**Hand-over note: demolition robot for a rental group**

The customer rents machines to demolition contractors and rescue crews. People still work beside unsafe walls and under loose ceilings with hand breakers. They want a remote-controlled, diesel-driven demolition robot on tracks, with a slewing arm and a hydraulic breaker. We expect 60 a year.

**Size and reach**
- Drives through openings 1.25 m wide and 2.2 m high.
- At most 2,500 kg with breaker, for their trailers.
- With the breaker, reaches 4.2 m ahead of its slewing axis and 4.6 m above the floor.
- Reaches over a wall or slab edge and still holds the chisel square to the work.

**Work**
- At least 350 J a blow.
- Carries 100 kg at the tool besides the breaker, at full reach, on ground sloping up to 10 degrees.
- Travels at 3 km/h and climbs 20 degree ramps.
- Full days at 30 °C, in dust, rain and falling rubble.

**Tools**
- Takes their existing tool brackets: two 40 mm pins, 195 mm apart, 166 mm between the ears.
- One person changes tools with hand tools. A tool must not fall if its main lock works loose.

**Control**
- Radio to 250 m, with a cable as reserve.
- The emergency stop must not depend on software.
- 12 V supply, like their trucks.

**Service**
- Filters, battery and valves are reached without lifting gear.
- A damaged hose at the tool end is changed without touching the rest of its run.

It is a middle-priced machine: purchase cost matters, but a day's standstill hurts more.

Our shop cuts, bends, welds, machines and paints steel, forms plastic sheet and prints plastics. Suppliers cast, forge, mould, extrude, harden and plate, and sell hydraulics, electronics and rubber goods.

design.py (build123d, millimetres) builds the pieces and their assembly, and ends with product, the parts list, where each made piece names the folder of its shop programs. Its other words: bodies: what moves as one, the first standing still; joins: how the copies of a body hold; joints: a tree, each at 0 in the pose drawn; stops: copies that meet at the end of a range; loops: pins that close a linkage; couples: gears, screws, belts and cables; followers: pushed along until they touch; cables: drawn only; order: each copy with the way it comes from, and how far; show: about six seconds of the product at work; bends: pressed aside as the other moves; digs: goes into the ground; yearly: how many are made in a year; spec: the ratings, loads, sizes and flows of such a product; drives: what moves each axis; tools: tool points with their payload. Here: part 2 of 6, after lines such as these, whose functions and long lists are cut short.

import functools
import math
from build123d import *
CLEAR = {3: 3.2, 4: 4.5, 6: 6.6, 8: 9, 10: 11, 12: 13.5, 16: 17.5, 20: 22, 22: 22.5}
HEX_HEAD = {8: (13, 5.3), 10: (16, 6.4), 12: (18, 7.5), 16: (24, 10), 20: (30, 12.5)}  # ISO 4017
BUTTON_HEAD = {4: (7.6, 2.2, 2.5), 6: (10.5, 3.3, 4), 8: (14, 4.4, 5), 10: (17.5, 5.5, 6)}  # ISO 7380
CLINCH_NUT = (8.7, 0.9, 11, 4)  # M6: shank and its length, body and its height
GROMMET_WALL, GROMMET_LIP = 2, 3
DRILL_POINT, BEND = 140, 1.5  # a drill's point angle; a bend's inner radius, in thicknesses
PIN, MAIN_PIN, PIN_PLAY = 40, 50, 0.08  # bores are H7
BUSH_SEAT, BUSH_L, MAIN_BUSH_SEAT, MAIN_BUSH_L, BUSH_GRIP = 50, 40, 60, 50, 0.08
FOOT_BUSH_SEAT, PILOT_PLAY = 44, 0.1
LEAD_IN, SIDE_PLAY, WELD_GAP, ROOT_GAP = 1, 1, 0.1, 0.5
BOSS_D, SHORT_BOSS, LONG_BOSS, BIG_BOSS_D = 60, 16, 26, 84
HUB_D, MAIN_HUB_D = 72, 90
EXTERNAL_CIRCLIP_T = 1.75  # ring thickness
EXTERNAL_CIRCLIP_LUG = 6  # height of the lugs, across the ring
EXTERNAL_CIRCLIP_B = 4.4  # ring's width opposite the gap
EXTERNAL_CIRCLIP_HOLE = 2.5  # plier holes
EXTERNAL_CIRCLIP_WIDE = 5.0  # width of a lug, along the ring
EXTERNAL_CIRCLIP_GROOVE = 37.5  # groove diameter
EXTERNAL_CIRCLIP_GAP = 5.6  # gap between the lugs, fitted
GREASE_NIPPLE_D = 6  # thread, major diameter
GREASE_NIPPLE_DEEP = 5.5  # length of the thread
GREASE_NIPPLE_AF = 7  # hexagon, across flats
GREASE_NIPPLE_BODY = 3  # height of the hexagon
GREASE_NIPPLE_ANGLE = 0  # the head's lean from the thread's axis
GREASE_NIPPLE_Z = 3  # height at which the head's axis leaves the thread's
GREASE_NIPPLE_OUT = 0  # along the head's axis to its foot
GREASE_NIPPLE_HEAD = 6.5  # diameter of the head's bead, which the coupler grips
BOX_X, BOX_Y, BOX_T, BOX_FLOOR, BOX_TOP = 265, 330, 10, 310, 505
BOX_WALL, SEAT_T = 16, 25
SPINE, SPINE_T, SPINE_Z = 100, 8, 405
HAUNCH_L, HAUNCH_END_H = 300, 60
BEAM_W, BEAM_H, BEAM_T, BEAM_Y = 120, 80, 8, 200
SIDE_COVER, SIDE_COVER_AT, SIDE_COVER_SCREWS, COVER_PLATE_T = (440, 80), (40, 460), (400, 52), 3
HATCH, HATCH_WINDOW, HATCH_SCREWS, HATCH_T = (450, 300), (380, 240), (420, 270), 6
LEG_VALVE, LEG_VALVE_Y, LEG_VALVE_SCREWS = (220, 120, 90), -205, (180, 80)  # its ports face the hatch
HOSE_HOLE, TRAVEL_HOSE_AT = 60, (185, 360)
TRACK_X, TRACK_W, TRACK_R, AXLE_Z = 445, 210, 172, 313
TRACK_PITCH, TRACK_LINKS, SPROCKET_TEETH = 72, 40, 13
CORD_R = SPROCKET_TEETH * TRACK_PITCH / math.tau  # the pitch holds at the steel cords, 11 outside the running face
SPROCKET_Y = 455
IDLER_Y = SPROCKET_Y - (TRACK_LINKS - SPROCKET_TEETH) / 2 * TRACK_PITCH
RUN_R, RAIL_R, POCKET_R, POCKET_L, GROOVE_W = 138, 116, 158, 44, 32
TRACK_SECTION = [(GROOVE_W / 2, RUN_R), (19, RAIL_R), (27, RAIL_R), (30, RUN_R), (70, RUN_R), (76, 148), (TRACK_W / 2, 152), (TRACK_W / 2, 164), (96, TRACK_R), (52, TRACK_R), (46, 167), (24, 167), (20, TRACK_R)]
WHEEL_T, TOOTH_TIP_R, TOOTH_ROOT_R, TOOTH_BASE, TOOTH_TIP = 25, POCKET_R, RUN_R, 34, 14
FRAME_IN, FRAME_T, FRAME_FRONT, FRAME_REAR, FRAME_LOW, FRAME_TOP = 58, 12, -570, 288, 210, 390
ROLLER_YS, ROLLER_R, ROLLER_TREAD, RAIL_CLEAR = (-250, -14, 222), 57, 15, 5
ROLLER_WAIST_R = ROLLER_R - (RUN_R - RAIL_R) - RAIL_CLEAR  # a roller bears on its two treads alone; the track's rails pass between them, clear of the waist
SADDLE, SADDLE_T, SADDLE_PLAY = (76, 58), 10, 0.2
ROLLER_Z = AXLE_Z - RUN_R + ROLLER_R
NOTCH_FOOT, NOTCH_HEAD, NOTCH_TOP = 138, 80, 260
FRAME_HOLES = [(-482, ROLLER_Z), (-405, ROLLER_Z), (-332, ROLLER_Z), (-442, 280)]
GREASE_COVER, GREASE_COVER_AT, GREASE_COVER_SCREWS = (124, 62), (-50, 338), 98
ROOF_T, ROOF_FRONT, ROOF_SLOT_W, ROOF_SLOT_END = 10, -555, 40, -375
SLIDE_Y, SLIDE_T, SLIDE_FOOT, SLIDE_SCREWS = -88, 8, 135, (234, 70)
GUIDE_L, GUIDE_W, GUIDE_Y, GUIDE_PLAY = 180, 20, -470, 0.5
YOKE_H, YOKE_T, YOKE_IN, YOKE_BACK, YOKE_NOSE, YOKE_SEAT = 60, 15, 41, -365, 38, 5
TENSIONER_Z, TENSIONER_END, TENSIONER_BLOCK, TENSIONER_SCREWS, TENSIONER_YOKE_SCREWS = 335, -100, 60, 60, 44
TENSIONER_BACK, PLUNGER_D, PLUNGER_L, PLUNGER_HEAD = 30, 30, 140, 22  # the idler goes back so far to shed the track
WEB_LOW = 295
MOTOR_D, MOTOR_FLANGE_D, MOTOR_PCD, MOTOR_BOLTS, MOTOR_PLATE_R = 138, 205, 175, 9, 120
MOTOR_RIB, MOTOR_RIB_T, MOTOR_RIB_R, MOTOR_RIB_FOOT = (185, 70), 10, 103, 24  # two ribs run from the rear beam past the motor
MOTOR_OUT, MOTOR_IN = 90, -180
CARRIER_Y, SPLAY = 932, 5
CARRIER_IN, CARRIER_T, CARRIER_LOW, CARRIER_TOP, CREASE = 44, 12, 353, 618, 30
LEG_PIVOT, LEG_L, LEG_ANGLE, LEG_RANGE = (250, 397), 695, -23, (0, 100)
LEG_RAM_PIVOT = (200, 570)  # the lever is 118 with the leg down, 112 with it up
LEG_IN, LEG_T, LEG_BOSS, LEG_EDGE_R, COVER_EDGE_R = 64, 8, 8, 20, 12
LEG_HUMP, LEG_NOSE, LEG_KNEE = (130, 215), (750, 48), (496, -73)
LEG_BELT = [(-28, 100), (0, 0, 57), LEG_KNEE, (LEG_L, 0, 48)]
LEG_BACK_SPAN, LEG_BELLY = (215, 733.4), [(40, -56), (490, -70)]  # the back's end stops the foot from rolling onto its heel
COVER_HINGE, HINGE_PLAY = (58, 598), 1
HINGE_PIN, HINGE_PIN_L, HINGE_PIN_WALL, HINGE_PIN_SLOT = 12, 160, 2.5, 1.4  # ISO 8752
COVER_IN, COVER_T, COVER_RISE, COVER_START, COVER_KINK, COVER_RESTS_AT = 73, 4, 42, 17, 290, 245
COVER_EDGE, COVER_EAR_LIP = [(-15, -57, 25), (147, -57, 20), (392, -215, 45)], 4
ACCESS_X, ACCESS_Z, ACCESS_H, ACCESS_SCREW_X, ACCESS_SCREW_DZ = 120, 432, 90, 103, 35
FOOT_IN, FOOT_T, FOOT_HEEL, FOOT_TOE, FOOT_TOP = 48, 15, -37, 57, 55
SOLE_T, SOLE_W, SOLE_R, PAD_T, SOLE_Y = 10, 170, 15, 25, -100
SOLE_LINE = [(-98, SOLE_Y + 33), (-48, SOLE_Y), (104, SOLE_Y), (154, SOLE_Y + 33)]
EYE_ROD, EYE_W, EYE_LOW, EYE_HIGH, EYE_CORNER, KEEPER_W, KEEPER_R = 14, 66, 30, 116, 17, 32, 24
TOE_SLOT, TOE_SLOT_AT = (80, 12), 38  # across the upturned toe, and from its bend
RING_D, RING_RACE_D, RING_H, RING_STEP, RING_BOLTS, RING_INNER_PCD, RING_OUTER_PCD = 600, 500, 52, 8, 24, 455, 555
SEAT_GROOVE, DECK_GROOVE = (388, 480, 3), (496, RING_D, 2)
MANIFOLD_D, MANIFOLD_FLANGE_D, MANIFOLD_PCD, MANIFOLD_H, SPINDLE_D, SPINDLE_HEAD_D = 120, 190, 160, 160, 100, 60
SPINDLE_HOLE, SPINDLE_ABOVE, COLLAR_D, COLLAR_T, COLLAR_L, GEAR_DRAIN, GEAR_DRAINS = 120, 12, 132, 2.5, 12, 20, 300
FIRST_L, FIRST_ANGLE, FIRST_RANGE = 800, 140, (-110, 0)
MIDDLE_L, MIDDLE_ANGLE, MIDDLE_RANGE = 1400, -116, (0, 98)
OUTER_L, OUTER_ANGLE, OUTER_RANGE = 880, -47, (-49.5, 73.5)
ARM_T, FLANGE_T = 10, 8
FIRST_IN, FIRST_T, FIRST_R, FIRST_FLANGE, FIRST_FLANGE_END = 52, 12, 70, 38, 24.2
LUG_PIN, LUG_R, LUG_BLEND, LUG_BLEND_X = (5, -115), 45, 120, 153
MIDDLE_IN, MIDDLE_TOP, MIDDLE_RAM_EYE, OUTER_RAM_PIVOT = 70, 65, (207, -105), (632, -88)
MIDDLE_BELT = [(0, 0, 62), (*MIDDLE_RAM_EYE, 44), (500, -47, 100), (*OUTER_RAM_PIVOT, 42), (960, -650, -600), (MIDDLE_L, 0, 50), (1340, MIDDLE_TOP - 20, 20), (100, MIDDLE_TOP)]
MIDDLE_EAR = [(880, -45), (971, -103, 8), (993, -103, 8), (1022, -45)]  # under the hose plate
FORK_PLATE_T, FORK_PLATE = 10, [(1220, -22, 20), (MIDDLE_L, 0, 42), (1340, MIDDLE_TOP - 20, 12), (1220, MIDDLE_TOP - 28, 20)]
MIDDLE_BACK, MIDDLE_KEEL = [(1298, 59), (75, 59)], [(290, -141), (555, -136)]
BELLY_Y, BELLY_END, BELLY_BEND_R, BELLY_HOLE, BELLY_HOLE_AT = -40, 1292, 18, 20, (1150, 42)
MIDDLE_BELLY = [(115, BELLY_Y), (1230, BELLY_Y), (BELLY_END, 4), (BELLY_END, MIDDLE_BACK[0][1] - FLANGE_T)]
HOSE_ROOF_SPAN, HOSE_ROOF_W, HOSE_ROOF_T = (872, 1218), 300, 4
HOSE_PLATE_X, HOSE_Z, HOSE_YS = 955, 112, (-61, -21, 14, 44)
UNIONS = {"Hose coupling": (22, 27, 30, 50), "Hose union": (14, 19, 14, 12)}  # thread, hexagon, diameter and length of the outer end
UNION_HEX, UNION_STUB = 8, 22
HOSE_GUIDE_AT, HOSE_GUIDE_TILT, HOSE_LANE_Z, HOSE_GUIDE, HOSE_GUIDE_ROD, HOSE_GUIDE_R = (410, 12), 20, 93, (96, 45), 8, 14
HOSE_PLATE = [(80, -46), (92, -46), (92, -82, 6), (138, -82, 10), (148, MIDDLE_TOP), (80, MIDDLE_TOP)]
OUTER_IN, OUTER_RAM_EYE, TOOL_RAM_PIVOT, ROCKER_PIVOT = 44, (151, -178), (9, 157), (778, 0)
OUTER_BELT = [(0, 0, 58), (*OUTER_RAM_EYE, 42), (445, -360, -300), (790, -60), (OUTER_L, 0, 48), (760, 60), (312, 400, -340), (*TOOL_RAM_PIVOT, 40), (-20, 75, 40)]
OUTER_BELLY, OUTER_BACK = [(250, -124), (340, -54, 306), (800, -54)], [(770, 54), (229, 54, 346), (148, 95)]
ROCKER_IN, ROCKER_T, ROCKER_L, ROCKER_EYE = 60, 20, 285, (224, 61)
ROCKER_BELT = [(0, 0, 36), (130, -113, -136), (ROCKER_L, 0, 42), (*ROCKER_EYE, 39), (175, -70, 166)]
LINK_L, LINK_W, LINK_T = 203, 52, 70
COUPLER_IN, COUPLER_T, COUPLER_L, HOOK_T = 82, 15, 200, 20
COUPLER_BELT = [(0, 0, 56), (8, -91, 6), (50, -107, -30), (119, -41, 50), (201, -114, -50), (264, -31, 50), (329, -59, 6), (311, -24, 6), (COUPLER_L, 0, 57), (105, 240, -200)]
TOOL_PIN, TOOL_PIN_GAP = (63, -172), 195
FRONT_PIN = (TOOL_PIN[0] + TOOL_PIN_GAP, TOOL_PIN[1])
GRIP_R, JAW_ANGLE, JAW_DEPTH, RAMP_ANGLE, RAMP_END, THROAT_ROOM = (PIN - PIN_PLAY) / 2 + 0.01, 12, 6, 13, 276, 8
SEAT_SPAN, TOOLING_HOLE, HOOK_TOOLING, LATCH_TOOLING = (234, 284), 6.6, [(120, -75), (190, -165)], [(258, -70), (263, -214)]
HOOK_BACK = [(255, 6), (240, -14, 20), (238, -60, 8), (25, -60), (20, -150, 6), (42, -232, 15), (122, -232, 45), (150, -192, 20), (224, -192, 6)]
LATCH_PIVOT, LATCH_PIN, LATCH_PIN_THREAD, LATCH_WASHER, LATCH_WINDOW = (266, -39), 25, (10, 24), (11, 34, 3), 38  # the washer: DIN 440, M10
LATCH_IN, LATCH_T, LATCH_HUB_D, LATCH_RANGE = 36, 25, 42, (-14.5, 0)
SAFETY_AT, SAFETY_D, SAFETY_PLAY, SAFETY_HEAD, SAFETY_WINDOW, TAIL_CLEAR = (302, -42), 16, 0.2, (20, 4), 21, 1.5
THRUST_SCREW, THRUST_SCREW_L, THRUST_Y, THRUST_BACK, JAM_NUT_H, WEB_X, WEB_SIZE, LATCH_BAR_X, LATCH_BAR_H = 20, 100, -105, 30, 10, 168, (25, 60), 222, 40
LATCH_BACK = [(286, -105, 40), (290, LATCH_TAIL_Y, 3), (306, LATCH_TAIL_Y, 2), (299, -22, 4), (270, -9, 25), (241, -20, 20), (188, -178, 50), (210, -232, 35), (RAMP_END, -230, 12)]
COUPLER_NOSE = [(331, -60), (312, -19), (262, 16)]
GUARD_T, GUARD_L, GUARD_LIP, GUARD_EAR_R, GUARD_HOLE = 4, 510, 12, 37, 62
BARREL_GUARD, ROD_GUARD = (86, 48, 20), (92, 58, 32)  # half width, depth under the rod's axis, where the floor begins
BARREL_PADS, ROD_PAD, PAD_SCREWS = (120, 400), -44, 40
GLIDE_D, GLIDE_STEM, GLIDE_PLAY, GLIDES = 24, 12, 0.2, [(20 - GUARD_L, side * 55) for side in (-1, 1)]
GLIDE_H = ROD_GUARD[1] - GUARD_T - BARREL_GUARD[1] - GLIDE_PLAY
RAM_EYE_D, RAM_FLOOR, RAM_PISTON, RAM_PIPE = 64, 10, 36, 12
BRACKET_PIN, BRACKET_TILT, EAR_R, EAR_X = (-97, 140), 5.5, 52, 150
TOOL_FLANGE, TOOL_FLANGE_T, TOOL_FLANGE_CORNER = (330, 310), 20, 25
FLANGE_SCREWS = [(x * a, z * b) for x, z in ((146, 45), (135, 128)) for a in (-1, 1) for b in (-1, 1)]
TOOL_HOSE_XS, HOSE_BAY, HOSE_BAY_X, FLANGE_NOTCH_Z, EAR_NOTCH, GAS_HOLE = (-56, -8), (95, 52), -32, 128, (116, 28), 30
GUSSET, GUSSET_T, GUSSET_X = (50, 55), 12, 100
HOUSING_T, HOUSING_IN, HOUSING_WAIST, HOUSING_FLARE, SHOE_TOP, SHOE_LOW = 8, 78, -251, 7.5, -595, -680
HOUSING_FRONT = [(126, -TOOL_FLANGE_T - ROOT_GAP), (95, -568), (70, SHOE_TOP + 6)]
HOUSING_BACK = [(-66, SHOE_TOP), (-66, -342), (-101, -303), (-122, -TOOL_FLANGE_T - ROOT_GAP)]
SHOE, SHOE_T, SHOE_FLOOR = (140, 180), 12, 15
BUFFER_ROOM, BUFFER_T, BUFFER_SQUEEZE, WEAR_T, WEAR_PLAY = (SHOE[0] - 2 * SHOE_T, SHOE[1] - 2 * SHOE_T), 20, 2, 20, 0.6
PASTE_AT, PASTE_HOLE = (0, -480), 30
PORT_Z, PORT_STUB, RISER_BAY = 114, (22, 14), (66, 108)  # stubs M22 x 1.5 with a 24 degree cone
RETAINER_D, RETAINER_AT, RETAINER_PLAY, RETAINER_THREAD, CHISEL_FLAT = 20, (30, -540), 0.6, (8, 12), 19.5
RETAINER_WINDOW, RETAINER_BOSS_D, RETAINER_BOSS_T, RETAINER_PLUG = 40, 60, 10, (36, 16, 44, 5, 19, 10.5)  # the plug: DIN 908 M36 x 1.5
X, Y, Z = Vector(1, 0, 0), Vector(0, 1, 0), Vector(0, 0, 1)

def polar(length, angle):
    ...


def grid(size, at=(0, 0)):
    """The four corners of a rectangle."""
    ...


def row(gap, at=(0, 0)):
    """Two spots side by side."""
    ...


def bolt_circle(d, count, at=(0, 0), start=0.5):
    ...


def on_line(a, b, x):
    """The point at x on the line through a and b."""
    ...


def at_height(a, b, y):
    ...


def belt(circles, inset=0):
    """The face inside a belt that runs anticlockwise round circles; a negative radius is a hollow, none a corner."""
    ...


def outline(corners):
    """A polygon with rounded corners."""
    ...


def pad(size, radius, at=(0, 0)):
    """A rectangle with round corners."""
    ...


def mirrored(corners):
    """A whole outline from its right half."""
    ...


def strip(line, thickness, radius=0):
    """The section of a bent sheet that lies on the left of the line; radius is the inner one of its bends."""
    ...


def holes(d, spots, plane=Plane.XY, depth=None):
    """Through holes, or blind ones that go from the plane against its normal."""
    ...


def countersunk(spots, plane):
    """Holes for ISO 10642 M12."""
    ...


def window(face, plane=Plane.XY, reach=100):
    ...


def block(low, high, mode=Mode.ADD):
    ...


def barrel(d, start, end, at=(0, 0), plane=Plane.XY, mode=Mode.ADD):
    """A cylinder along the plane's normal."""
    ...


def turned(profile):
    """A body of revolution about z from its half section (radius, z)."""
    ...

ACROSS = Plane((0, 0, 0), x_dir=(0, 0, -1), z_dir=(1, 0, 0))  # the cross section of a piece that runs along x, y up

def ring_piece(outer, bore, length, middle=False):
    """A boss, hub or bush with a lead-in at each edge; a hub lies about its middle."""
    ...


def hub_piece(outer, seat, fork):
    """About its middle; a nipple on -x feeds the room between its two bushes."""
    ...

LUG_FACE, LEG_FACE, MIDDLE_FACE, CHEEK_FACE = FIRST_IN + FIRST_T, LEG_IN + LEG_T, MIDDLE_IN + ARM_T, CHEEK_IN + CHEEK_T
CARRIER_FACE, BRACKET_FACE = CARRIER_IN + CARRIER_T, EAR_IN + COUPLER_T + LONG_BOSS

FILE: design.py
def make_leg_hub():
    return hub_piece(HUB_D, BUSH_SEAT, LEG_IN)


def make_latch_hub():
    return ring_piece(LATCH_HUB_D, LATCH_PIN, 2 * LATCH_IN, True)


def make_hex_bolt(d, length):
    flats, height = HEX_HEAD[d]
    with BuildPart() as part:
        with BuildSketch():
            RegularPolygon(flats / 2, 6, major_radius=False)
        extrude(amount=height)
        barrel(d, -length, 0)
    return part.part


def screw_piece(d, length, head, key, key_depth):
    """A socket screw from the half section of its head."""
    with BuildPart() as part:
        turned([(0, -length), (d / 2, -length), *head, (0, head[-1][1])])
        with BuildSketch(Plane.XY.offset(head[-1][1])):
            RegularPolygon(key / 2, 6, major_radius=False)
        extrude(amount=-key_depth, mode=Mode.SUBTRACT)
    return part.part


def make_button_screw(d, length):
    head, height, key = BUTTON_HEAD[d]
    return screw_piece(d, length, [(d / 2, 0), (head / 2, 0), (head / 2, 0.2 * height), (0.38 * head, 0.7 * height), (0.62 * key, height)], key, height / 2)


def make_ring_screw():
    return screw_piece(12, 60, [(6, 0), (9, 0), (9, 12)], 10, 6)


def make_sunk_screw():
    return screw_piece(12, 35, [(6, -7.44), (13.44, 0)], 8, 4)


def make_board_screw():
    return screw_piece(3, 6, [(1.5, 0), (2.8, 0), (2.8, 1), (1.6, 2.4)], 1.5, 1)


def make_union(thread, flats, end_d, end_l):
    """Screwed through a plate that lies under z = 0; a hose's nut goes on each end."""
    with BuildPart() as part:
        with BuildSketch():
            RegularPolygon(flats / 2, 6, major_radius=False)
        extrude(amount=UNION_HEX)
        barrel(thread, -UNION_STUB, 0)
        barrel(end_d, UNION_HEX, UNION_HEX + end_l)
        chamfer(part.edges().sort_by(Axis.Z)[-1], LEAD_IN)
        holes(thread / 2, [(0, 0)])
    return part.part


def make_screw_plug(thread, length, collar, height, key, key_depth):
    return screw_piece(thread, length, [(thread / 2, 0), (collar / 2, 0), (collar / 2, height)], key, key_depth)


def make_washer(hole, d, thickness):
    with BuildPart() as part:
        barrel(d, 0, thickness)
        holes(hole, [(0, 0)])
    return part.part


def make_clinch_nut():
    shank, depth, d, height = CLINCH_NUT
    with BuildPart() as part:
        barrel(shank, -depth, 0)
        barrel(d, 0, height)
        holes(6, [(0, 0)])
    return part.part


def make_grease_nipple_nipple():
    lean = math.radians(GREASE_NIPPLE_ANGLE)
    along = (math.sin(lean), 0, math.cos(lean))
    with BuildPart() as nipple:
        Cylinder(GREASE_NIPPLE_D / 2, GREASE_NIPPLE_DEEP, align=(Align.CENTER, Align.CENTER, Align.MAX))
        chamfer(nipple.edges().group_by(Axis.Z)[0], 0.6)
        with BuildSketch():
            RegularPolygon(GREASE_NIPPLE_AF / 2, 6, major_radius=False, rotation=30)  # a flat faces +x
        extrude(amount=GREASE_NIPPLE_BODY)
        with BuildSketch(Plane(origin=(0, 0, GREASE_NIPPLE_Z), x_dir=(along[2], 0, -along[0]), z_dir=(0, -1, 0))):  # half the head
            f = GREASE_NIPPLE_OUT
            Polygon((0, 0), (3, 0), (3, f), (2.45, f + 1.4), (2.45, f + 2.8), (GREASE_NIPPLE_HEAD / 2, f + 3.8), (GREASE_NIPPLE_HEAD / 2, f + 4.9), (1.6, f + 7.5), (0, f + 7.5), align=None)
        revolve(axis=Axis((0, 0, GREASE_NIPPLE_Z), along))
        with Locations(Plane(origin=(0, 0, GREASE_NIPPLE_Z), x_dir=(along[2], 0, -along[0]), z_dir=along).offset(GREASE_NIPPLE_OUT + 7.5)):
            Cylinder(1, 1, mode=Mode.SUBTRACT)
            with Locations((0, 0, -0.9)):
                Sphere(0.9)  # the ball that closes it
        with Locations((0, 0, -GREASE_NIPPLE_DEEP)):
            Cylinder(1.25, GREASE_NIPPLE_DEEP + GREASE_NIPPLE_Z, align=(Align.CENTER, Align.CENTER, Align.MIN), mode=Mode.SUBTRACT)
    return nipple.part


def make_grommet(hole, panel):
    """The panel lies from z = 0 up."""
    with BuildPart() as part:
        barrel(hole + 2 * GROMMET_LIP, -GROMMET_WALL, 0)
        barrel(hole, 0, panel)
        barrel(hole + 2 * GROMMET_LIP, panel, panel + GROMMET_WALL)
        holes(hole - 2 * GROMMET_WALL, [(0, 0)])
    return part.part


def make_external_circlip_ring():
    inner = EXTERNAL_CIRCLIP_GROOVE / 2  # it sits on the groove's floor
    across = EXTERNAL_CIRCLIP_GAP / 2 + EXTERNAL_CIRCLIP_WIDE / 2  # from the middle to a plier hole
    with BuildPart() as ring:
        with BuildSketch() as flat:
            with Locations((0, 0.2 * EXTERNAL_CIRCLIP_B)):
                Circle(inner + 0.8 * EXTERNAL_CIRCLIP_B)  # off centre: the ring thins towards its lugs
            with Locations((-across, -0.6 * inner), (across, -0.6 * inner)):
                Rectangle(EXTERNAL_CIRCLIP_WIDE, inner + EXTERNAL_CIRCLIP_LUG, align=(Align.CENTER, Align.MAX))
            Circle(inner + EXTERNAL_CIRCLIP_LUG, mode=Mode.INTERSECT)
            Circle(inner, mode=Mode.SUBTRACT)
            Rectangle(EXTERNAL_CIRCLIP_GAP, inner + 2 * EXTERNAL_CIRCLIP_LUG, align=(Align.CENTER, Align.MAX), mode=Mode.SUBTRACT)
            fillet(flat.vertices(), 0.15 * EXTERNAL_CIRCLIP_B)
            down = math.sqrt((inner + EXTERNAL_CIRCLIP_LUG - EXTERNAL_CIRCLIP_HOLE) ** 2 - across**2)
            with Locations((-across, -down), (across, -down)):
                Circle(EXTERNAL_CIRCLIP_HOLE / 2, mode=Mode.SUBTRACT)  # for the pliers
        extrude(amount=EXTERNAL_CIRCLIP_T)
    return ring.part


def make_nut(thread, flats, height):
    with BuildPart() as part:
        with BuildSketch():
            RegularPolygon(flats / 2, 6, major_radius=False)
        extrude(amount=height)
        holes(thread, [(0, 0)])
    return part.part


# ======== Chassis ========

BOX_IN_X, BOX_IN_Y = BOX_X - BOX_WALL, BOX_Y - BOX_WALL
SPINE_END = CARRIER_Y - CARRIER_FACE / math.cos(math.radians(SPLAY)) + SPINE / 2 * math.tan(math.radians(SPLAY))
BEAM_L = TRACK_X - FRAME_IN - FRAME_T - BOX_X


def make_belly_plate():
    with BuildPart() as part:
        extrude(pad((2 * (BOX_X + BOX_T), 2 * (BOX_Y + BOX_T)), 15), BOX_T)
        window(pad(HATCH_WINDOW, 40))
        holes(8, grid(HATCH_SCREWS))
        holes(CLEAR[8], grid(LEG_VALVE_SCREWS, (0, LEG_VALVE_Y)))
    return part.part


def make_chassis_side():
    with BuildPart() as part:
        extrude(pad((2 * BOX_Y, BOX_TOP - BOX_FLOOR), 2, (0, (BOX_TOP + BOX_FLOOR) / 2)), BOX_WALL)
        window(pad((SIDE_COVER[0] - 90, SIDE_COVER[1] - 45), 15, (SIDE_COVER_AT[0], SIDE_COVER_AT[1] - 5)))
        holes(6, grid(SIDE_COVER_SCREWS, SIDE_COVER_AT))
    return part.part


def make_chassis_end():
    with BuildPart() as part:
        extrude(outline(mirrored([(BOX_IN_X, BOX_FLOOR), (BOX_IN_X, BOX_TOP - SEAT_T)])), BOX_WALL)
        holes(HOSE_HOLE, row(SPINE, (0, SPINE_Z)) + row(2 * TRAVEL_HOSE_AT[0], (0, TRAVEL_HOSE_AT[1])))
    return part.part


def ring_groove(inner, outer, depth, plane):
    """A slewing ring's seat, cut from the plane against its normal."""
    extrude(plane * Face(Wire.make_circle(outer / 2), [Wire.make_circle(inner / 2)]), -depth, mode=Mode.SUBTRACT)


def ring_seat_blank():
    with BuildPart() as part:
        extrude(pad((2 * BOX_IN_X, 2 * (BOX_Y + BOX_T)), 5), SEAT_T)
        holes(MANIFOLD_D + 2, [(0, 0)])
        holes(10, bolt_circle(MANIFOLD_PCD, 4))
        holes(GEAR_DRAIN, row(GEAR_DRAINS))
        holes(12, bolt_circle(RING_INNER_PCD, RING_BOLTS))
    return part.part


def make_ring_seat():
    with BuildPart() as part:
        add(ring_seat_blank())
        ring_groove(*SEAT_GROOVE, Plane.XY.offset(SEAT_T))
    return part.part


def tube_piece(size, wall, length, mitre=0):
    """Hollow section along z, sawn; the mitre is at its far end."""
    with BuildPart() as part:
        extrude(pad(size, 2 * wall), length + size[0])
        window(pad((size[0] - 2 * wall, size[1] - 2 * wall), wall), reach=2000)
        split(bisect_by=Plane((0, 0, length), z_dir=(-math.sin(math.radians(mitre)), 0, math.cos(math.radians(mitre)))), keep=Keep.BOTTOM)
    return part.part


def make_spine_tube():
    return tube_piece((SPINE, SPINE), SPINE_T, SPINE_END - BOX_Y, SPLAY)


def make_spine_haunch():
    """x outward from the end wall. It spans the wall, and hands the legs' moment to ring seat and belly plate."""
    low, high, under_seat = BOX_FLOOR - BOX_T, BOX_TOP - 2, BOX_TOP - SEAT_T
    tip = [(HAUNCH_L, SPINE_Z + way * HAUNCH_END_H / 2, 15) for way in (-1, 1)]
    with BuildPart() as part:
        extrude(outline([(0, BOX_FLOOR), (BOX_T, BOX_FLOOR), (BOX_T, low), (50, low, 30), *tip, (50, high, 30), (BOX_T, high), (BOX_T, under_seat), (0, under_seat)]), FRAME_T)
    return part.part


def make_track_beam():
    return tube_piece((BEAM_W, BEAM_H), BEAM_T, BEAM_L)


def make_side_cover():
    with BuildPart() as part:
        extrude(pad(SIDE_COVER, 8), COVER_PLATE_T)
        holes(CLEAR[6], grid(SIDE_COVER_SCREWS))
    return part.part


def make_belly_hatch():
    with BuildPart() as part:
        extrude(pad(HATCH, 15), HATCH_T)
        holes(CLEAR[8], grid(HATCH_SCREWS))
        holes(GEAR_DRAIN, row(GEAR_DRAINS))
    return part.part


def make_leg_valve():
    width, depth, height = LEG_VALVE
    with BuildPart() as part:
        extrude(pad((width, depth), 4), height * 0.6)
        for k in range(4):  # a solenoid for each leg
            barrel(36, height * 0.6, height, ((k - 1.5) * width / 4.5, 0))
        holes(8, grid(LEG_VALVE_SCREWS), Plane.XY.offset(16), 16)
    return part.part


# The carrier's pieces have x across the robot, y up and z away from it; each half lies in its leg's plane.
WING = Plane.XY.rotated((0, -SPLAY, 0))


def crease(inner, thickness, low, high):
    """The bend in the middle of a carrier plate."""
    end = WING.from_local_coords((CREASE, 0, inner))
    section = strip([(-end.X, end.Z), (0, inner / math.cos(math.radians(SPLAY))), (end.X, end.Z)], thickness, 2 * thickness + 10 * (thickness < CARRIER_T))
    extrude(Plane.XZ.offset(-low) * section, high - low, dir=(0, 1, 0))


def carrier_plate(inner, outside):
    wing = belt([(CREASE, CARRIER_LOW), (LEG_PIVOT[0] - 60, CARRIER_LOW), (*LEG_PIVOT, 46), (*LEG_RAM_PIVOT, 46), (120, CARRIER_TOP), (CREASE, CARRIER_TOP)])
    with BuildPart() as part:
        extrude(WING.offset(inner) * wing, CARRIER_T)
        crease(inner, CARRIER_T, CARRIER_LOW, CARRIER_TOP)
        split(bisect_by=Plane.YZ)
        holes(HUB_D + WELD_GAP, [LEG_PIVOT], WING)
        holes(PIN, [LEG_RAM_PIVOT], WING)
        holes(HINGE_PIN, [COVER_HINGE], WING)
        if outside:
            window(pad((2 * (ACCESS_X - 35), ACCESS_H - 36), 15, (0, ACCESS_Z)), WING)
            holes(6, [(ACCESS_SCREW_X, ACCESS_Z + way * ACCESS_SCREW_DZ) for way in (-1, 1)], WING)
        else:
            holes(HOSE_HOLE - 15, [(SPINE / 2 + 2, SPINE_Z)], WING)
        mirror(about=Plane.YZ)
    return part.part


def make_carrier_face():
    return carrier_plate(CARRIER_IN, True)


def make_carrier_back():
    return carrier_plate(-CARRIER_FACE, False)


def make_carrier_floor():
    ends = [WING.from_local_coords((LEG_PIVOT[0] - 60, 0, side * CARRIER_IN)) for side in (-1, 1)]
    middle = CARRIER_IN / math.cos(math.radians(SPLAY))
    with BuildPart() as part:
        extrude(outline(mirrored([(0, -middle, 60), *((end.X, end.Z) for end in ends), (0, middle, 30)])), BOX_T)
        holes(20, row(80))  # drains
    return part.part


def make_carrier_web():
    """Ties the carrier's face to its back."""
    with BuildPart() as part:
        extrude(pad((2 * CARRIER_IN - WELD_GAP, CARRIER_TOP - CARRIER_LOW - BOX_T), 2, (0, (CARRIER_TOP + CARRIER_LOW + BOX_T) / 2)), BOX_T)
    return part.part


def make_access_plate():
    low, high = ACCESS_Z - ACCESS_H / 2, ACCESS_Z + ACCESS_H / 2
    with BuildPart() as part:
        extrude(WING.offset(CARRIER_FACE) * outline([(CREASE, low), (ACCESS_X, low, 8), (ACCESS_X, high, 8), (CREASE, high)]), COVER_PLATE_T)
        crease(CARRIER_FACE, COVER_PLATE_T, low, high)
        split(bisect_by=Plane.YZ)
        holes(CLEAR[6], [(ACCESS_SCREW_X, ACCESS_Z + way * ACCESS_SCREW_DZ) for way in (-1, 1)], WING)
        mirror(about=Plane.YZ)
    return part.part


# ======== Tracks ========

ROLLERS = [(y, ROLLER_Z) for y in ROLLER_YS]
WEB_H = FRAME_TOP - ROOF_T - WEB_LOW
TENSIONER_FRONT = YOKE_BACK + FRAME_T


def frame_edge():
    """The front and the notched lower edge of a track frame's plate."""
    gaps = [(a + b) / 2 for a, b in zip(ROLLER_YS, ROLLER_YS[1:])]
    notches = [corner for y in gaps for corner in ((y - NOTCH_FOOT / 2, FRAME_LOW, 10), (y - NOTCH_HEAD / 2, NOTCH_TOP, 10), (y + NOTCH_HEAD / 2, NOTCH_TOP, 10), (y + NOTCH_FOOT / 2, FRAME_LOW, 10))]
    return [(FRAME_FRONT, FRAME_TOP, 15), (FRAME_FRONT, FRAME_LOW, 15), *notches]


def make_track_outer_plate():
    with BuildPart() as part:
        extrude(outline([*frame_edge(), (FRAME_REAR, FRAME_LOW, 10), (FRAME_REAR, FRAME_TOP)]), FRAME_T)
        window(pad((GREASE_COVER_SCREWS - 28, GREASE_COVER[1] - 16), 12, GREASE_COVER_AT))
        holes(CLEAR[10], ROLLERS + FRAME_HOLES)
        holes(6, row(GREASE_COVER_SCREWS, GREASE_COVER_AT))
    return part.part


def make_track_inner_plate():
    with BuildPart() as part:
        extrude(outline([*frame_edge(), (FRAME_REAR, FRAME_LOW), (FRAME_REAR, FRAME_TOP)]), FRAME_T)
        extrude(belt([(FRAME_REAR, FRAME_LOW), (SPROCKET_Y, AXLE_Z, MOTOR_PLATE_R), (FRAME_REAR, FRAME_TOP)]), FRAME_T)
        holes(MOTOR_D + 1, [(SPROCKET_Y, AXLE_Z)])
        holes(CLEAR[10], ROLLERS + FRAME_HOLES + bolt_circle(MOTOR_PCD, MOTOR_BOLTS - 1, (SPROCKET_Y, AXLE_Z)))
    return part.part


def make_motor_rib():
    """x from the beam, y from the inner plate."""
    length, height = MOTOR_RIB
    with BuildPart() as part:
        extrude(outline([(0, 0), (length, 0), (length, 15, 5), (length - 60, height, 30), (0, height)]), MOTOR_RIB_T)
    return part.part


def make_roller_saddle():
    """About the axle, which bears in its slot; the axle's screw only keeps it from dropping."""
    width, height = SADDLE
    with BuildPart() as part:
        extrude(pad(SADDLE, 5, (0, height / 2 - PIN / 2)), SADDLE_T)
        window(belt([(0, -height, PIN / 2 + 3), (0, -SADDLE_PLAY, PIN / 2 + SADDLE_PLAY)]))
    return part.part


def make_track_roof():
    with BuildPart() as part:
        extrude(pad((FRAME_REAR - ROOF_FRONT, 2 * FRAME_IN), 2, ((FRAME_REAR + ROOF_FRONT) / 2, 0)), ROOF_T)
        window(belt([(x, 0, ROOF_SLOT_W / 2) for x in (ROOF_FRONT, ROOF_SLOT_END)]))
        holes(8, grid(SLIDE_SCREWS, (SLIDE_Y, 0)))
        holes(CLEAR[10], [(TENSIONER_END - TENSIONER_BLOCK / 2, side * TENSIONER_SCREWS / 2) for side in (-1, 1)])
    return part.part


def make_track_web():
    """Takes the tensioner's thrust, and closes the frame in front of the sprocket."""
    with BuildPart() as part:
        extrude(pad((2 * FRAME_IN, WEB_H), 2), FRAME_T)
        holes(30, [(0, 0)])
    return part.part


def make_idler_guide():
    with BuildPart() as part:
        extrude(pad((GUIDE_L, GUIDE_W), 3), FRAME_T)
    return part.part


def make_track_slide():
    rise = AXLE_Z + RAIL_R - 1 - SLIDE_T - FRAME_TOP
    with BuildPart() as part:
        extrude(strip(mirrored([(SLIDE_FOOT, 0), (SLIDE_FOOT - 45, 0), (SLIDE_FOOT - 85, rise)])[::-1], SLIDE_T), FRAME_IN, both=True)
        holes(CLEAR[8], grid(SLIDE_SCREWS), Plane.XZ)
    return part.part


def make_grease_cover():
    with BuildPart() as part:
        extrude(pad(GREASE_COVER, 10), COVER_PLATE_T)
        holes(CLEAR[6], row(GREASE_COVER_SCREWS))
    return part.part


def make_track_roller():
    half = FRAME_IN - SADDLE_T - SIDE_PLAY
    with BuildPart() as part:
        Cylinder(ROLLER_R, 2 * half)
        holes(PIN + 0.1, [(0, 0)])
        chamfer(part.edges().filter_by(GeomType.CIRCLE), LEAD_IN)
        with BuildSketch():
            Circle(ROLLER_R)
            Circle(ROLLER_WAIST_R, mode=Mode.SUBTRACT)
        extrude(amount=half - ROLLER_TREAD, both=True, mode=Mode.SUBTRACT)
    return part.part


def make_idler_wheel():
    with BuildPart() as part:
        Cylinder(RUN_R, WHEEL_T)
        Cylinder(HUB_D / 2, 2 * (YOKE_IN - SIDE_PLAY))
        holes(PIN + 0.1, [(0, 0)])
        holes(52, bolt_circle(RUN_R + HUB_D / 2, 6))
    return part.part


def yoke_arm_blank():
    with BuildPart() as part:
        extrude(outline([(-YOKE_NOSE, -YOKE_H / 2, 6), (TENSIONER_FRONT - IDLER_Y, -YOKE_H / 2), (TENSIONER_FRONT - IDLER_Y, YOKE_H / 2), (-YOKE_NOSE, YOKE_H / 2, 6)]), YOKE_T)
        countersunk([(0, 0)], Plane.XY.offset(YOKE_T))
    return part.part


def make_yoke_arm():
    """The track pulls the idler's axle into a seat in the inner face."""
    r = PIN / 2 + SADDLE_PLAY
    with BuildPart() as part:
        add(yoke_arm_blank())
        extrude(belt([(-2 * YOKE_NOSE, 0, r), (-SADDLE_PLAY, 0, r)]), YOKE_SEAT, mode=Mode.SUBTRACT)
    return part.part


def make_yoke_back():
    with BuildPart() as part:
        extrude(pad((2 * YOKE_IN, 2 * (TENSIONER_Z - WEB_LOW)), 3), FRAME_T)
        holes(CLEAR[10], row(TENSIONER_YOKE_SCREWS))
    return part.part


def make_tensioner():
    """Grease cylinder and recoil spring; x along it from the yoke."""
    length, top = TENSIONER_END - TENSIONER_FRONT, FRAME_TOP - ROOF_T - TENSIONER_Z
    with BuildPart() as part:
        barrel(44, PLUNGER_HEAD + TENSIONER_BACK + 1, length, plane=Plane.YZ)
        for k in range(5):  # coils
            barrel(76, 60 + 26 * k, 76 + 26 * k, plane=Plane.YZ)
        block((length - TENSIONER_BLOCK, -38, -44), (length, top, 44))
        barrel(12, length, length + 40, plane=Plane.YZ)  # grease nipple
        barrel(PLUNGER_D + 0.1, 0, PLUNGER_L + TENSIONER_BACK, plane=Plane.YZ, mode=Mode.SUBTRACT)
        holes(10, [(length - TENSIONER_BLOCK / 2, side * TENSIONER_SCREWS / 2) for side in (-1, 1)], Plane.XZ.offset(20 - top), 20)
    return part.part

def make_tensioner_plunger():
    with BuildPart() as part:
        barrel(68, 0, PLUNGER_HEAD, plane=Plane.YZ)
        barrel(PLUNGER_D, 0, PLUNGER_L, plane=Plane.YZ)
        holes(10, [(0, side * TENSIONER_YOKE_SCREWS / 2) for side in (-1, 1)], Plane.YZ.offset(20), 20)
    return part.part


def make_sprocket():
    foot = math.degrees(math.asin(TOOTH_BASE / 2 / TOOTH_ROOT_R))
    tooth = [(*tuple(polar(TOOTH_ROOT_R, -foot))[:2], 8), (TOOTH_TIP_R, -TOOTH_TIP / 2, 4), (TOOTH_TIP_R, TOOTH_TIP / 2, 4), (*tuple(polar(TOOTH_ROOT_R, foot))[:2], 8)]
    corners = [(*tuple(Vector(x, y).rotate(Axis.Z, 360 * k / SPROCKET_TEETH))[:2], r) for k in range(SPROCKET_TEETH) for x, y, r in tooth]
    with BuildPart() as part:
        extrude(outline(corners), WHEEL_T)
        holes(MOTOR_D + 1, [(0, 0)])
        holes(CLEAR[10], bolt_circle(MOTOR_PCD, MOTOR_BOLTS))
    return part.part


def make_travel_motor():
    with BuildPart() as part:
        barrel(MOTOR_D, MOTOR_IN + 45, -30)
        barrel(MOTOR_FLANGE_D, -FRAME_IN, -38)
        block((-48, -48, MOTOR_IN), (48, 48, MOTOR_IN + 45))  # counterbalance valve
        barrel(70, -30, 50)  # spindle
        holes(10, bolt_circle(MOTOR_PCD, MOTOR_BOLTS - 1), Plane.XY.offset(-38), 20)
    return part.part


def make_travel_hub():
    with BuildPart() as part:
        barrel(MOTOR_D, -29.5, MOTOR_OUT)
        chamfer(part.edges().sort_by(Axis.Z)[-1], 3)
        barrel(MOTOR_FLANGE_D, -29.5, -WHEEL_T / 2)
        barrel(70.1, -30, 50.5, mode=Mode.SUBTRACT)
        holes(10, bolt_circle(MOTOR_PCD, MOTOR_BOLTS), Plane.XY.offset(-WHEEL_T / 2), 20)
        holes(14, [polar(46, 25), polar(46, 250)], Plane.XY.offset(MOTOR_OUT), 5)  # oil plugs
    return part.part


def make_rubber_track():
    """About the sprocket's axis, with a pocket for a tooth at each pitch."""
    span, quarter = SPROCKET_Y - IDLER_Y, math.pi / 2 * CORD_R
    section = ACROSS * outline(mirrored(TRACK_SECTION))
    pockets = []
    for k in range(1 - TRACK_LINKS // 2, TRACK_LINKS // 2 + 1):  # along the cords, both ways from the sprocket's rear
        along = min(max(abs(k) * TRACK_PITCH - quarter, 0), span)
        pockets.append(Pos(-along, 0) * Rot(0, 0, math.copysign(math.degrees((abs(k) * TRACK_PITCH - along) / CORD_R), k)))
    with BuildPart() as part:
        extrude(section, span, dir=(-1, 0, 0))
        extrude(Rot(0, 0, 180) * section, span, dir=(-1, 0, 0))
        revolve(Rot(0, 0, 180) * section, Axis.Z, 180)
        revolve(Pos(-span, 0) * section, Axis((-span, 0, 0), (0, 0, 1)), 180)
        with Locations(*[place * Pos(POCKET_R - 15, 0) for place in pockets]):
            Box(30, POCKET_L, GROOVE_W - 2, mode=Mode.SUBTRACT)
    return part.part


# ======== Outriggers ========

COVER_TIP = Vector(*LEG_PIVOT) + Vector(*on_line(LEG_HUMP, LEG_NOSE, COVER_RESTS_AT)).rotate(Axis.Z, LEG_ANGLE) - Vector(*COVER_HINGE)
EYE_X = FOOT_TOE + SOLE_T + (EYE_ROD + ROOT_GAP) / 2


def flange_piece(line, thickness, half_width, radius=0):
    """A flat or bent plate between two side plates."""
    with BuildPart() as part:
        extrude(strip(line, thickness, radius), half_width, both=True)
    return part.part


def fold(start, end, half, thickness, radius, inner=0):
    """A side plate's edge, bent over from z = half toward the middle; start and end lie on its outer face."""
    way = (end - start).normalized()
    section = strip([(0, inner), (0, half), (-radius - thickness, half)], thickness, radius - thickness)
    extrude(Plane(start, x_dir=way.rotate(Axis.Z, 90), z_dir=way) * section, (end - start).length)


def other_side(piece):
    with BuildPart() as part:
        add(piece)
        mirror(about=Plane.XY, mode=Mode.REPLACE)
    return part.part


def make_leg_right_half():
    start, end = (Vector(*on_line(LEG_HUMP, LEG_NOSE, x)) for x in LEG_BACK_SPAN)
    down = (end - start).normalized().rotate(Axis.Z, -90) * LEG_EDGE_R
    with BuildPart() as part:
        extrude(Plane.XY.offset(LEG_IN) * belt([*LEG_BELT, *(tuple(Vector(*spot) + down)[:2] for spot in (LEG_NOSE, LEG_HUMP))]), LEG_T)
        fold(start, end, LEG_FACE, LEG_T, LEG_EDGE_R)
        holes(PIN, [(0, 0), (LEG_L, 0)])
    return part.part


def make_leg_left_half():
    return other_side(make_leg_right_half())


def make_leg_belly():
    return flange_piece(LEG_BELLY, LEG_T, LEG_IN)


def make_cover_right_half():
    """Its two flanges meet at the kink, where they are welded."""
    half, top, kink = COVER_IN + COVER_T, COVER_RISE + COVER_T, Vector(COVER_KINK, COVER_RISE)
    slope = (COVER_TIP - kink).normalized()
    out, turn = slope.rotate(Axis.Z, 90), math.radians(slope.get_angle(X)) / 2
    knee = kink - (Y + out).normalized() * (COVER_EDGE_R - COVER_T) / math.cos(turn)
    ear, tip = Vector(COVER_EDGE[0][0], top), COVER_TIP + out * COVER_T
    with BuildPart() as part:
        extrude(Plane.XY.offset(COVER_IN) * outline([(ear.X, knee.Y), *COVER_EDGE, tuple(tip - out * COVER_EDGE_R)[:2], (knee.X, knee.Y)]), COVER_T)
        fold(ear, Vector(COVER_START, top), half, COVER_T, COVER_EDGE_R, half - COVER_EDGE_R - COVER_EAR_LIP)
        fold(Vector(COVER_START, top), Vector(knee.X - ROOT_GAP, top), half, COVER_T, COVER_EDGE_R)
        fold(knee + out * COVER_EDGE_R + slope * ROOT_GAP, tip, half, COVER_T, COVER_EDGE_R)
        for run in ([kink - X * 20, kink - X * ROOT_GAP / 2], [kink + slope * ROOT_GAP / 2, kink + slope * 20]):
            extrude(strip([tuple(spot)[:2] for spot in run], COVER_T), half - COVER_EDGE_R - ROOT_GAP)
        holes(HINGE_PIN + HINGE_PLAY, [(0, 0)])
    return part.part


def make_cover_left_half():
    return other_side(make_cover_right_half())


def make_foot_cheek():
    with BuildPart() as part:
        extrude(belt([(FOOT_HEEL, SOLE_Y + SOLE_T), (FOOT_TOE, SOLE_Y + SOLE_T), (FOOT_TOE, 12), (0, 0, -FOOT_HEEL)]), FOOT_T)
        holes(FOOT_BUSH_SEAT, [(0, 0)])
    return part.part


def make_foot_end():
    return flange_piece([(FOOT_TOE, FOOT_TOP), (FOOT_TOE, SOLE_Y + SOLE_T)], SOLE_T, FOOT_IN + FOOT_T)


def make_foot_sole():
    bend, toe = (Vector(*spot) for spot in SOLE_LINE[2:])
    way = (toe - bend).normalized()
    with BuildPart() as part:
        add(flange_piece(SOLE_LINE, SOLE_T, SOLE_W / 2, SOLE_R))
        window(pad(TOE_SLOT, 3), Plane(bend + way * TOE_SLOT_AT, x_dir=(0, 0, 1), z_dir=way.rotate(Axis.Z, 90)), 2 * SOLE_T)
    return part.part


def make_foot_pad():
    return flange_piece(SOLE_LINE[::-1], PAD_T, SOLE_W / 2, SOLE_R + SOLE_T)


def make_lashing_eye():
    """A closed forged ring; it swings in its keeper, into line with the chain."""
    side, top = EYE_W / 2, EYE_HIGH - EYE_W / 2
    with BuildPart() as part:
        with BuildLine() as path:
            FilletPolyline((0, EYE_LOW), (side, EYE_LOW), (side, top), radius=EYE_CORNER)
            RadiusArc((side, top), (0, EYE_HIGH), -side)
        with BuildSketch(Plane((0, EYE_LOW, 0), z_dir=(1, 0, 0))):
            Circle(EYE_ROD / 2)
        sweep(path=path.wire())
        mirror(about=Plane.YZ)
    return part.part


def make_eye_keeper():
    slot = EYE_ROD + ROOT_GAP
    with BuildPart() as part:
        extrude(belt([(0, -KEEPER_R), (slot / 2, 0, KEEPER_R), (0, KEEPER_R)]), KEEPER_W / 2, both=True)
        window(belt([(-slot, 0, slot / 2), (slot / 2, 0, slot / 2)]))
    return part.part


# ======== Hydraulic cylinders: x along the rod from the base's pin ========

def eye_nipple(way):
    """Each eye has a bronze bush, fed by a nipple that is sunk in its crown."""
    barrel(12, way * (RAM_EYE_D / 2 - 7), way * RAM_EYE_D / 2, plane=Plane.YZ, mode=Mode.SUBTRACT)
    barrel(GREASE_NIPPLE_HEAD, way * (RAM_EYE_D / 2 - 7), way * (RAM_EYE_D / 2 - 0.5), plane=Plane.YZ)


def ram_barrel(bore, rod, tube, closed, stroke, eyes, necks, valve, pipe=None, pads=()):
    floor, nose = necks[0] + RAM_FLOOR, closed - necks[1]
    with BuildPart() as part:
        barrel(tube, necks[0], nose, plane=Plane.YZ)
        chamfer(part.edges().filter_by(GeomType.CIRCLE), 2)
        barrel(RAM_EYE_D, -eyes[0] / 2, eyes[0] / 2)
        block((0, -25, -28), (necks[0], 25, 28))
        block(*valve)
        if pipe:
            barrel(RAM_PIPE, floor + RAM_PIPE, valve[0][0], pipe, Plane.YZ)
            barrel(2 * RAM_PIPE, 0, math.hypot(*pipe) + RAM_PIPE / 2 + 2, plane=Plane((floor + RAM_PIPE, 0, 0), z_dir=(0, *pipe)))
        eye_nipple(-1)
        for x in pads:
            block((x - 15, GUARD_T - BARREL_GUARD[1], -PAD_SCREWS / 2 - 12), (x + 15, -20, PAD_SCREWS / 2 + 12))
        barrel(bore, floor, floor + RAM_PISTON + stroke, plane=Plane.YZ, mode=Mode.SUBTRACT)
        barrel(rod + 0.1, floor, nose, plane=Plane.YZ, mode=Mode.SUBTRACT)
        holes(PIN, [(0, 0)], Plane.XY.offset(eyes[0] / 2), eyes[0])
        for x in pads:
            holes(8, [(x, side * PAD_SCREWS / 2) for side in (-1, 1)], Plane.XZ.offset(BARREL_GUARD[1] - GUARD_T), 10)
    return part.part


def ram_rod(bore, rod, tube, closed, stroke, eyes, necks, valve, pipe=None, guarded=False):
    """About its eye."""
    floor, end = ROD_GUARD[1] - GUARD_T, necks[0] + RAM_FLOOR - closed
    with BuildPart() as part:
        barrel(RAM_EYE_D, -eyes[1] / 2, eyes[1] / 2)
        barrel(rod, end, 0, plane=Plane.YZ)
        barrel(bore - 0.1, end, end + RAM_PISTON, plane=Plane.YZ)
        eye_nipple(1)
        if guarded:
            extrude(outline([(ROD_PAD - 12, -floor), (-28, -floor), (-14, -28), (-14, 0), (-36, 0), (-36, 10 - floor), (ROD_PAD - 12, 10 - floor)]), PAD_SCREWS / 2 + 12, both=True)
            holes(8, [(ROD_PAD, side * PAD_SCREWS / 2) for side in (-1, 1)], Plane.XZ.offset(floor), 10)
        holes(PIN, [(0, 0)])
    return part.part


def guard_piece(half_width, depth, start, way, screws):
    """A channel from a cylinder's pin toward its other end, with an ear round the pin's cap."""
    section = strip(mirrored([(half_width, 2 * GUARD_EAR_R), (half_width, -depth)])[::-1], GUARD_T)
    side = [(way * start, -depth - 1), (way * GUARD_L, -depth - 1), (way * GUARD_L, GUARD_LIP, 6), (0, GUARD_LIP), (0, -GUARD_EAR_R + 4), (way * start, -GUARD_EAR_R + 4)]
    with BuildPart() as part:
        extrude(outline(side), half_width, both=True)
        barrel(2 * GUARD_EAR_R, -half_width, half_width)
        extrude(ACROSS * section, GUARD_L, both=True, mode=Mode.INTERSECT)
        holes(GUARD_HOLE, [(0, 0)])
        holes(CLEAR[8], [(x, side * PAD_SCREWS / 2) for x in screws for side in (-1, 1)], Plane.XZ)
    return part.part


def make_barrel_guard():
    return guard_piece(*BARREL_GUARD, 1, BARREL_PADS)


def make_rod_guard():
    with BuildPart() as part:
        add(guard_piece(*ROD_GUARD, -1, [ROD_PAD]))
        holes(GLIDE_STEM, GLIDES, Plane.XZ)
    return part.part


def make_guard_glide():
    """The guard's floor lies from z = 0 up."""
    with BuildPart() as part:
        barrel(GLIDE_D, -GLIDE_H, 0)
        barrel(GLIDE_STEM + BUSH_GRIP, 0, GUARD_T)
        rims = part.edges().filter_by(GeomType.CIRCLE).sort_by(Axis.Z)
        chamfer([rims[0], rims[-1]], LEAD_IN / 2)
    return part.part


# ======== Arm ========

HOSE_WAYS = [(HOSE_Z + 4 * (k % 2), y) for k, y in enumerate(HOSE_YS)]
LANE_UNIONS = [name for name in UNIONS for _ in range(2)]


def make_first_arm_side():
    """Alike from either end."""
    end = [(0, 0, FIRST_R), (*LUG_PIN, LUG_R), (LUG_BLEND_X, -FIRST_R - LUG_BLEND, -LUG_BLEND)]
    with BuildPart() as part:
        extrude(belt(end + [(FIRST_L - x, -y, r) for x, y, r in end]), FIRST_T)
        holes(MAIN_HUB_D + WELD_GAP, [(0, 0), (FIRST_L, 0)])
        holes(PIN, [LUG_PIN, (FIRST_L - LUG_PIN[0], -LUG_PIN[1])])
    return part.part


def make_first_arm_flange():
    return flange_piece([(FIRST_L - FIRST_FLANGE_END, -FIRST_FLANGE), (FIRST_FLANGE_END, -FIRST_FLANGE)], FIRST_T, FIRST_IN)


def make_middle_arm_side():
    with BuildPart() as part:
        extrude(belt(MIDDLE_BELT), ARM_T)
        extrude(outline(MIDDLE_EAR), ARM_T)
        holes(MAIN_PIN, [(0, 0)])
        holes(PIN, [MIDDLE_RAM_EYE, OUTER_RAM_PIVOT, (MIDDLE_L, 0)])
    return part.part


def make_fork_plate():
    """Doubles the middle arm's side at the wrist, round the pin's boss."""
    with BuildPart() as part:
        extrude(belt(FORK_PLATE), FORK_PLATE_T)
        holes(BOSS_D + WELD_GAP, [(MIDDLE_L, 0)])
    return part.part


def make_middle_arm_back():
    return flange_piece(MIDDLE_BACK, FLANGE_T, MIDDLE_IN)


def make_middle_arm_belly():
    with BuildPart() as part:
        add(flange_piece(MIDDLE_BELLY, FLANGE_T, MIDDLE_IN, BELLY_BEND_R))
        holes(BELLY_HOLE, [BELLY_HOLE_AT], Plane.XZ)
    return part.part


def make_middle_arm_keel():
    return flange_piece(MIDDLE_KEEL, FLANGE_T, MIDDLE_IN)


def make_hose_roof():
    with BuildPart() as part:
        extrude(pad((HOSE_ROOF_SPAN[1] - HOSE_ROOF_SPAN[0], HOSE_ROOF_W), 6, (sum(HOSE_ROOF_SPAN) / 2, 0)), HOSE_ROOF_T)
    return part.part


def make_hose_plate():
    with BuildPart() as part:
        extrude(outline(HOSE_PLATE), FLANGE_T)
        for name, spot in zip(LANE_UNIONS, HOSE_WAYS):
            holes(UNIONS[name][0], [spot])
    return part.part


def make_hose_guide():
    """x across the arm, from its side plate."""
    height, reach = HOSE_GUIDE
    with BuildPart() as part:
        with BuildLine() as path:
            FilletPolyline((0, -height / 2), (reach, -height / 2), (reach, height / 2), (0, height / 2), radius=HOSE_GUIDE_R)
        with BuildSketch(Plane((0, -height / 2, 0), z_dir=(1, 0, 0))):
            Circle(HOSE_GUIDE_ROD / 2)
        sweep(path=path.wire())
    return part.part


def make_outer_arm_side():
    with BuildPart() as part:
        extrude(belt(OUTER_BELT), ARM_T)
        holes(HUB_D + WELD_GAP, [(0, 0), ROCKER_PIVOT, (OUTER_L, 0)])
        holes(PIN, [OUTER_RAM_EYE, TOOL_RAM_PIVOT])
    return part.part


def make_outer_arm_back():
    return flange_piece(OUTER_BACK, FLANGE_T, OUTER_IN)


def make_outer_arm_belly():
    return flange_piece(OUTER_BELLY, FLANGE_T, OUTER_IN)


def make_rocker():
    with BuildPart() as part:
        extrude(belt(ROCKER_BELT), ROCKER_T)
        holes(PIN, [(0, 0), ROCKER_EYE, (ROCKER_L, 0)])
    return part.part


def make_link_bar():
    with BuildPart() as part:
        extrude(pad((LINK_L, LINK_W), 0, (LINK_L / 2, 0)), LINK_T)
        holes(HUB_D, [(0, 0), (LINK_L, 0)])
    return part.part


def make_coupler_side():
    with BuildPart() as part:
        extrude(belt(COUPLER_BELT), COUPLER_T)
        holes(PIN, [(0, 0), (COUPLER_L, 0)])
        holes(LATCH_WINDOW, [LATCH_PIVOT])
        holes(SAFETY_WINDOW, [SAFETY_AT])
    return part.part


def jaw_line(stock=0):
    """The jaw's two flanks, from its mouth round its floor; stock is what the cut plate keeps for milling."""
    slope = math.radians(JAW_ANGLE)
    tip = Vector(TOOL_PIN[0] + (GRIP_R - stock) / math.sin(slope), TOOL_PIN[1])
    upper, lower = (on_line(tuple(tip), tuple(tip + polar(1, way * JAW_ANGLE)), 0) for way in (-1, 1))
    return [upper, (tip.X, tip.Y, GRIP_R - stock - JAW_DEPTH * math.sin(slope)), lower]


def seat_line(stock=0):
    y = FRONT_PIN[1] + GRIP_R - stock
    return [HOOK_BACK[-1][:2], (SEAT_SPAN[0], y, 12), (SEAT_SPAN[1], y)]


def ramp_line(stock=0):
    """The latch's lip, from its tip into the throat."""
    touch, throat = Vector(*FRONT_PIN) - polar(GRIP_R - stock, 90 - RAMP_ANGLE), FRONT_PIN[0] - PIN / 2 - THROAT_ROOM
    tip, root = (on_line(tuple(touch), tuple(touch + polar(1, -RAMP_ANGLE)), x) for x in (RAMP_END, throat))
    return [tip, (*root, 12), (throat, FRONT_PIN[1] + PIN / 2)]


def hook_piece(stock=0):
    """The jaw opens to the rear, the seat downward; the front follows the nose plate."""
    nose = [COUPLER_NOSE[0], (*COUPLER_NOSE[1], (BEND + 1) * FLANGE_T), COUPLER_NOSE[2]]
    with BuildPart() as part:
        extrude(outline([*HOOK_BACK, *seat_line(stock)[1:], (300, -122), *nose]), HOOK_T)
        window(outline(jaw_line(stock)))
        holes(LATCH_PIN, [LATCH_PIVOT])
        holes(SAFETY_D, [SAFETY_AT])
        holes(TOOLING_HOLE, HOOK_TOOLING)
    return part.part


def make_coupler_hook():
    return hook_piece()


def latch_piece(stock=0):
    tip, root, throat = ramp_line(stock)
    with BuildPart() as part:
        extrude(outline([*LATCH_BACK, tip, root, (*throat, 25)]), LATCH_T)
        holes(LATCH_PIN, [LATCH_PIVOT])
        holes(TOOLING_HOLE, LATCH_TOOLING)
    return part.part


def make_latch_hook():
    return latch_piece()


def make_latch_bar():
    """Between the latch's hooks; the thrust screw bears on it."""
    with BuildPart() as part:
        extrude(pad((2 * LATCH_IN, LATCH_BAR_H), 2), LATCH_T)
    return part.part


def make_coupler_nose():
    return flange_piece(COUPLER_NOSE, FLANGE_T, COUPLER_IN - HOOK_T)


def make_coupler_web():
    """Carries the thrust screw, and stops the open latch."""
    with BuildPart() as part:
        extrude(pad((2 * (COUPLER_IN - HOOK_T), WEB_SIZE[1]), 2), WEB_SIZE[0])
        holes(THRUST_SCREW, [(0, 0)])
    return part.part


# ======== Breaker ========

BRACKET_PINS = [BRACKET_PIN, tuple(Vector(*BRACKET_PIN) + polar(TOOL_PIN_GAP, BRACKET_TILT))[:2]]
FLARE = Plane((0, HOUSING_WAIST, HOUSING_IN)).rotated((HOUSING_FLARE, 0, 0))
FLARE_L = (-TOOL_FLANGE_T - HOUSING_WAIST) / math.cos(math.radians(HOUSING_FLARE))


def flange_outline():
    x, z, cut = TOOL_FLANGE[0] / 2, TOOL_FLANGE[1] / 2, TOOL_FLANGE_CORNER / 2
    return outline(mirrored([(x - cut, -z), (x, cut - z), (x, z - cut), (x - cut, z)]))


def make_bracket_plate():
    with BuildPart() as part:
        extrude(flange_outline(), TOOL_FLANGE_T)
        for side in (-1, 1):  # for the cell's port blocks
            window(pad(HOSE_BAY, 12, (HOSE_BAY_X, side * (FLANGE_NOTCH_Z - HOSE_BAY[1] / 2))))
        holes(GAS_HOLE, [(0, 0)])  # over the nitrogen valve
        countersunk(FLANGE_SCREWS, Plane.XY.offset(TOOL_FLANGE_T))
    return part.part


def make_bracket_ear():
    with BuildPart() as part:
        extrude(belt([(-EAR_X, TOOL_FLANGE_T), (EAR_X, TOOL_FLANGE_T), (*BRACKET_PINS[1], EAR_R), (*BRACKET_PINS[0], EAR_R)]), COUPLER_T)
        window(pad((EAR_NOTCH[0], 2 * EAR_NOTCH[1]), 12, (HOSE_BAY_X, TOOL_FLANGE_T)))
        holes(PIN, BRACKET_PINS)
    return part.part


def make_bracket_gusset():
    with BuildPart() as part:
        extrude(outline([(0, 0), (GUSSET[0], 0), (GUSSET[0], 8), (8, GUSSET[1]), (0, GUSSET[1])]), GUSSET_T)
    return part.part


def make_housing_flange():
    with BuildPart() as part:
        extrude(flange_outline(), TOOL_FLANGE_T)
        window(pad(BUFFER_ROOM, SHOE_T))
        for side in (-1, 1):  # a bay for the cell's ports, and a notch in the edge
            window(pad((HOSE_BAY[0], RISER_BAY[1] - RISER_BAY[0]), 8, (HOSE_BAY_X, side * sum(RISER_BAY) / 2)))
            window(pad(HOSE_BAY, 8, (HOSE_BAY_X, side * (FLANGE_NOTCH_Z + HOSE_BAY[1] / 2))))
        holes(12, FLANGE_SCREWS)
    return part.part


def make_housing_right_side():
    return housing_side(1)


def make_housing_left_side():
    return housing_side(-1)


def housing_side(side):
    """Flat below the waist, flared above it."""
    bend = 20  # to each side of the waist
    edges = lambda y: (at_height(*HOUSING_BACK[2:], y)[0], at_height(*HOUSING_FRONT[:2], y)[0])
    (back, front), (top_back, top_front) = edges(HOUSING_WAIST), edges(-TOOL_FLANGE_T)
    up = FLARE.from_local_coords((0, bend))
    with BuildPart() as part:
        lower = [(back, HOUSING_WAIST - bend), (*HOUSING_BACK[2], 16), (*HOUSING_BACK[1], 8), HOUSING_BACK[0], (HOUSING_FRONT[2][0] - 5, SHOE_TOP), (*HOUSING_FRONT[1], 16), (front, HOUSING_WAIST - bend)]
        extrude(Plane.XY.offset(HOUSING_IN) * outline(lower), HOUSING_T)
        extrude(Plane.YZ.offset(back) * strip([(HOUSING_WAIST - bend, HOUSING_IN), (HOUSING_WAIST, HOUSING_IN), (up.Y, up.Z)], HOUSING_T), front - back)
        extrude(FLARE * outline([(back, bend), (front, bend), (top_front, FLARE_L), (top_back, FLARE_L)]), HOUSING_T)
        if side > 0:
            holes(RETAINER_WINDOW, [RETAINER_AT])
            holes(PASTE_HOLE, [PASTE_AT])  # for the grease gun
        else:
            mirror(about=Plane.XY, mode=Mode.REPLACE)
    return part.part


def housing_wall(line):
    top = FLARE.from_local_coords((0, FLARE_L + 10))
    with BuildPart() as part:
        extrude(strip(line[::-1], HOUSING_T), top.Z, both=True)
        extrude(ACROSS * outline(mirrored([(HOUSING_IN, SHOE_TOP - 10), (HOUSING_IN, HOUSING_WAIST), (top.Z, top.Y)])), TOOL_FLANGE[0], both=True, mode=Mode.INTERSECT)
    return part.part
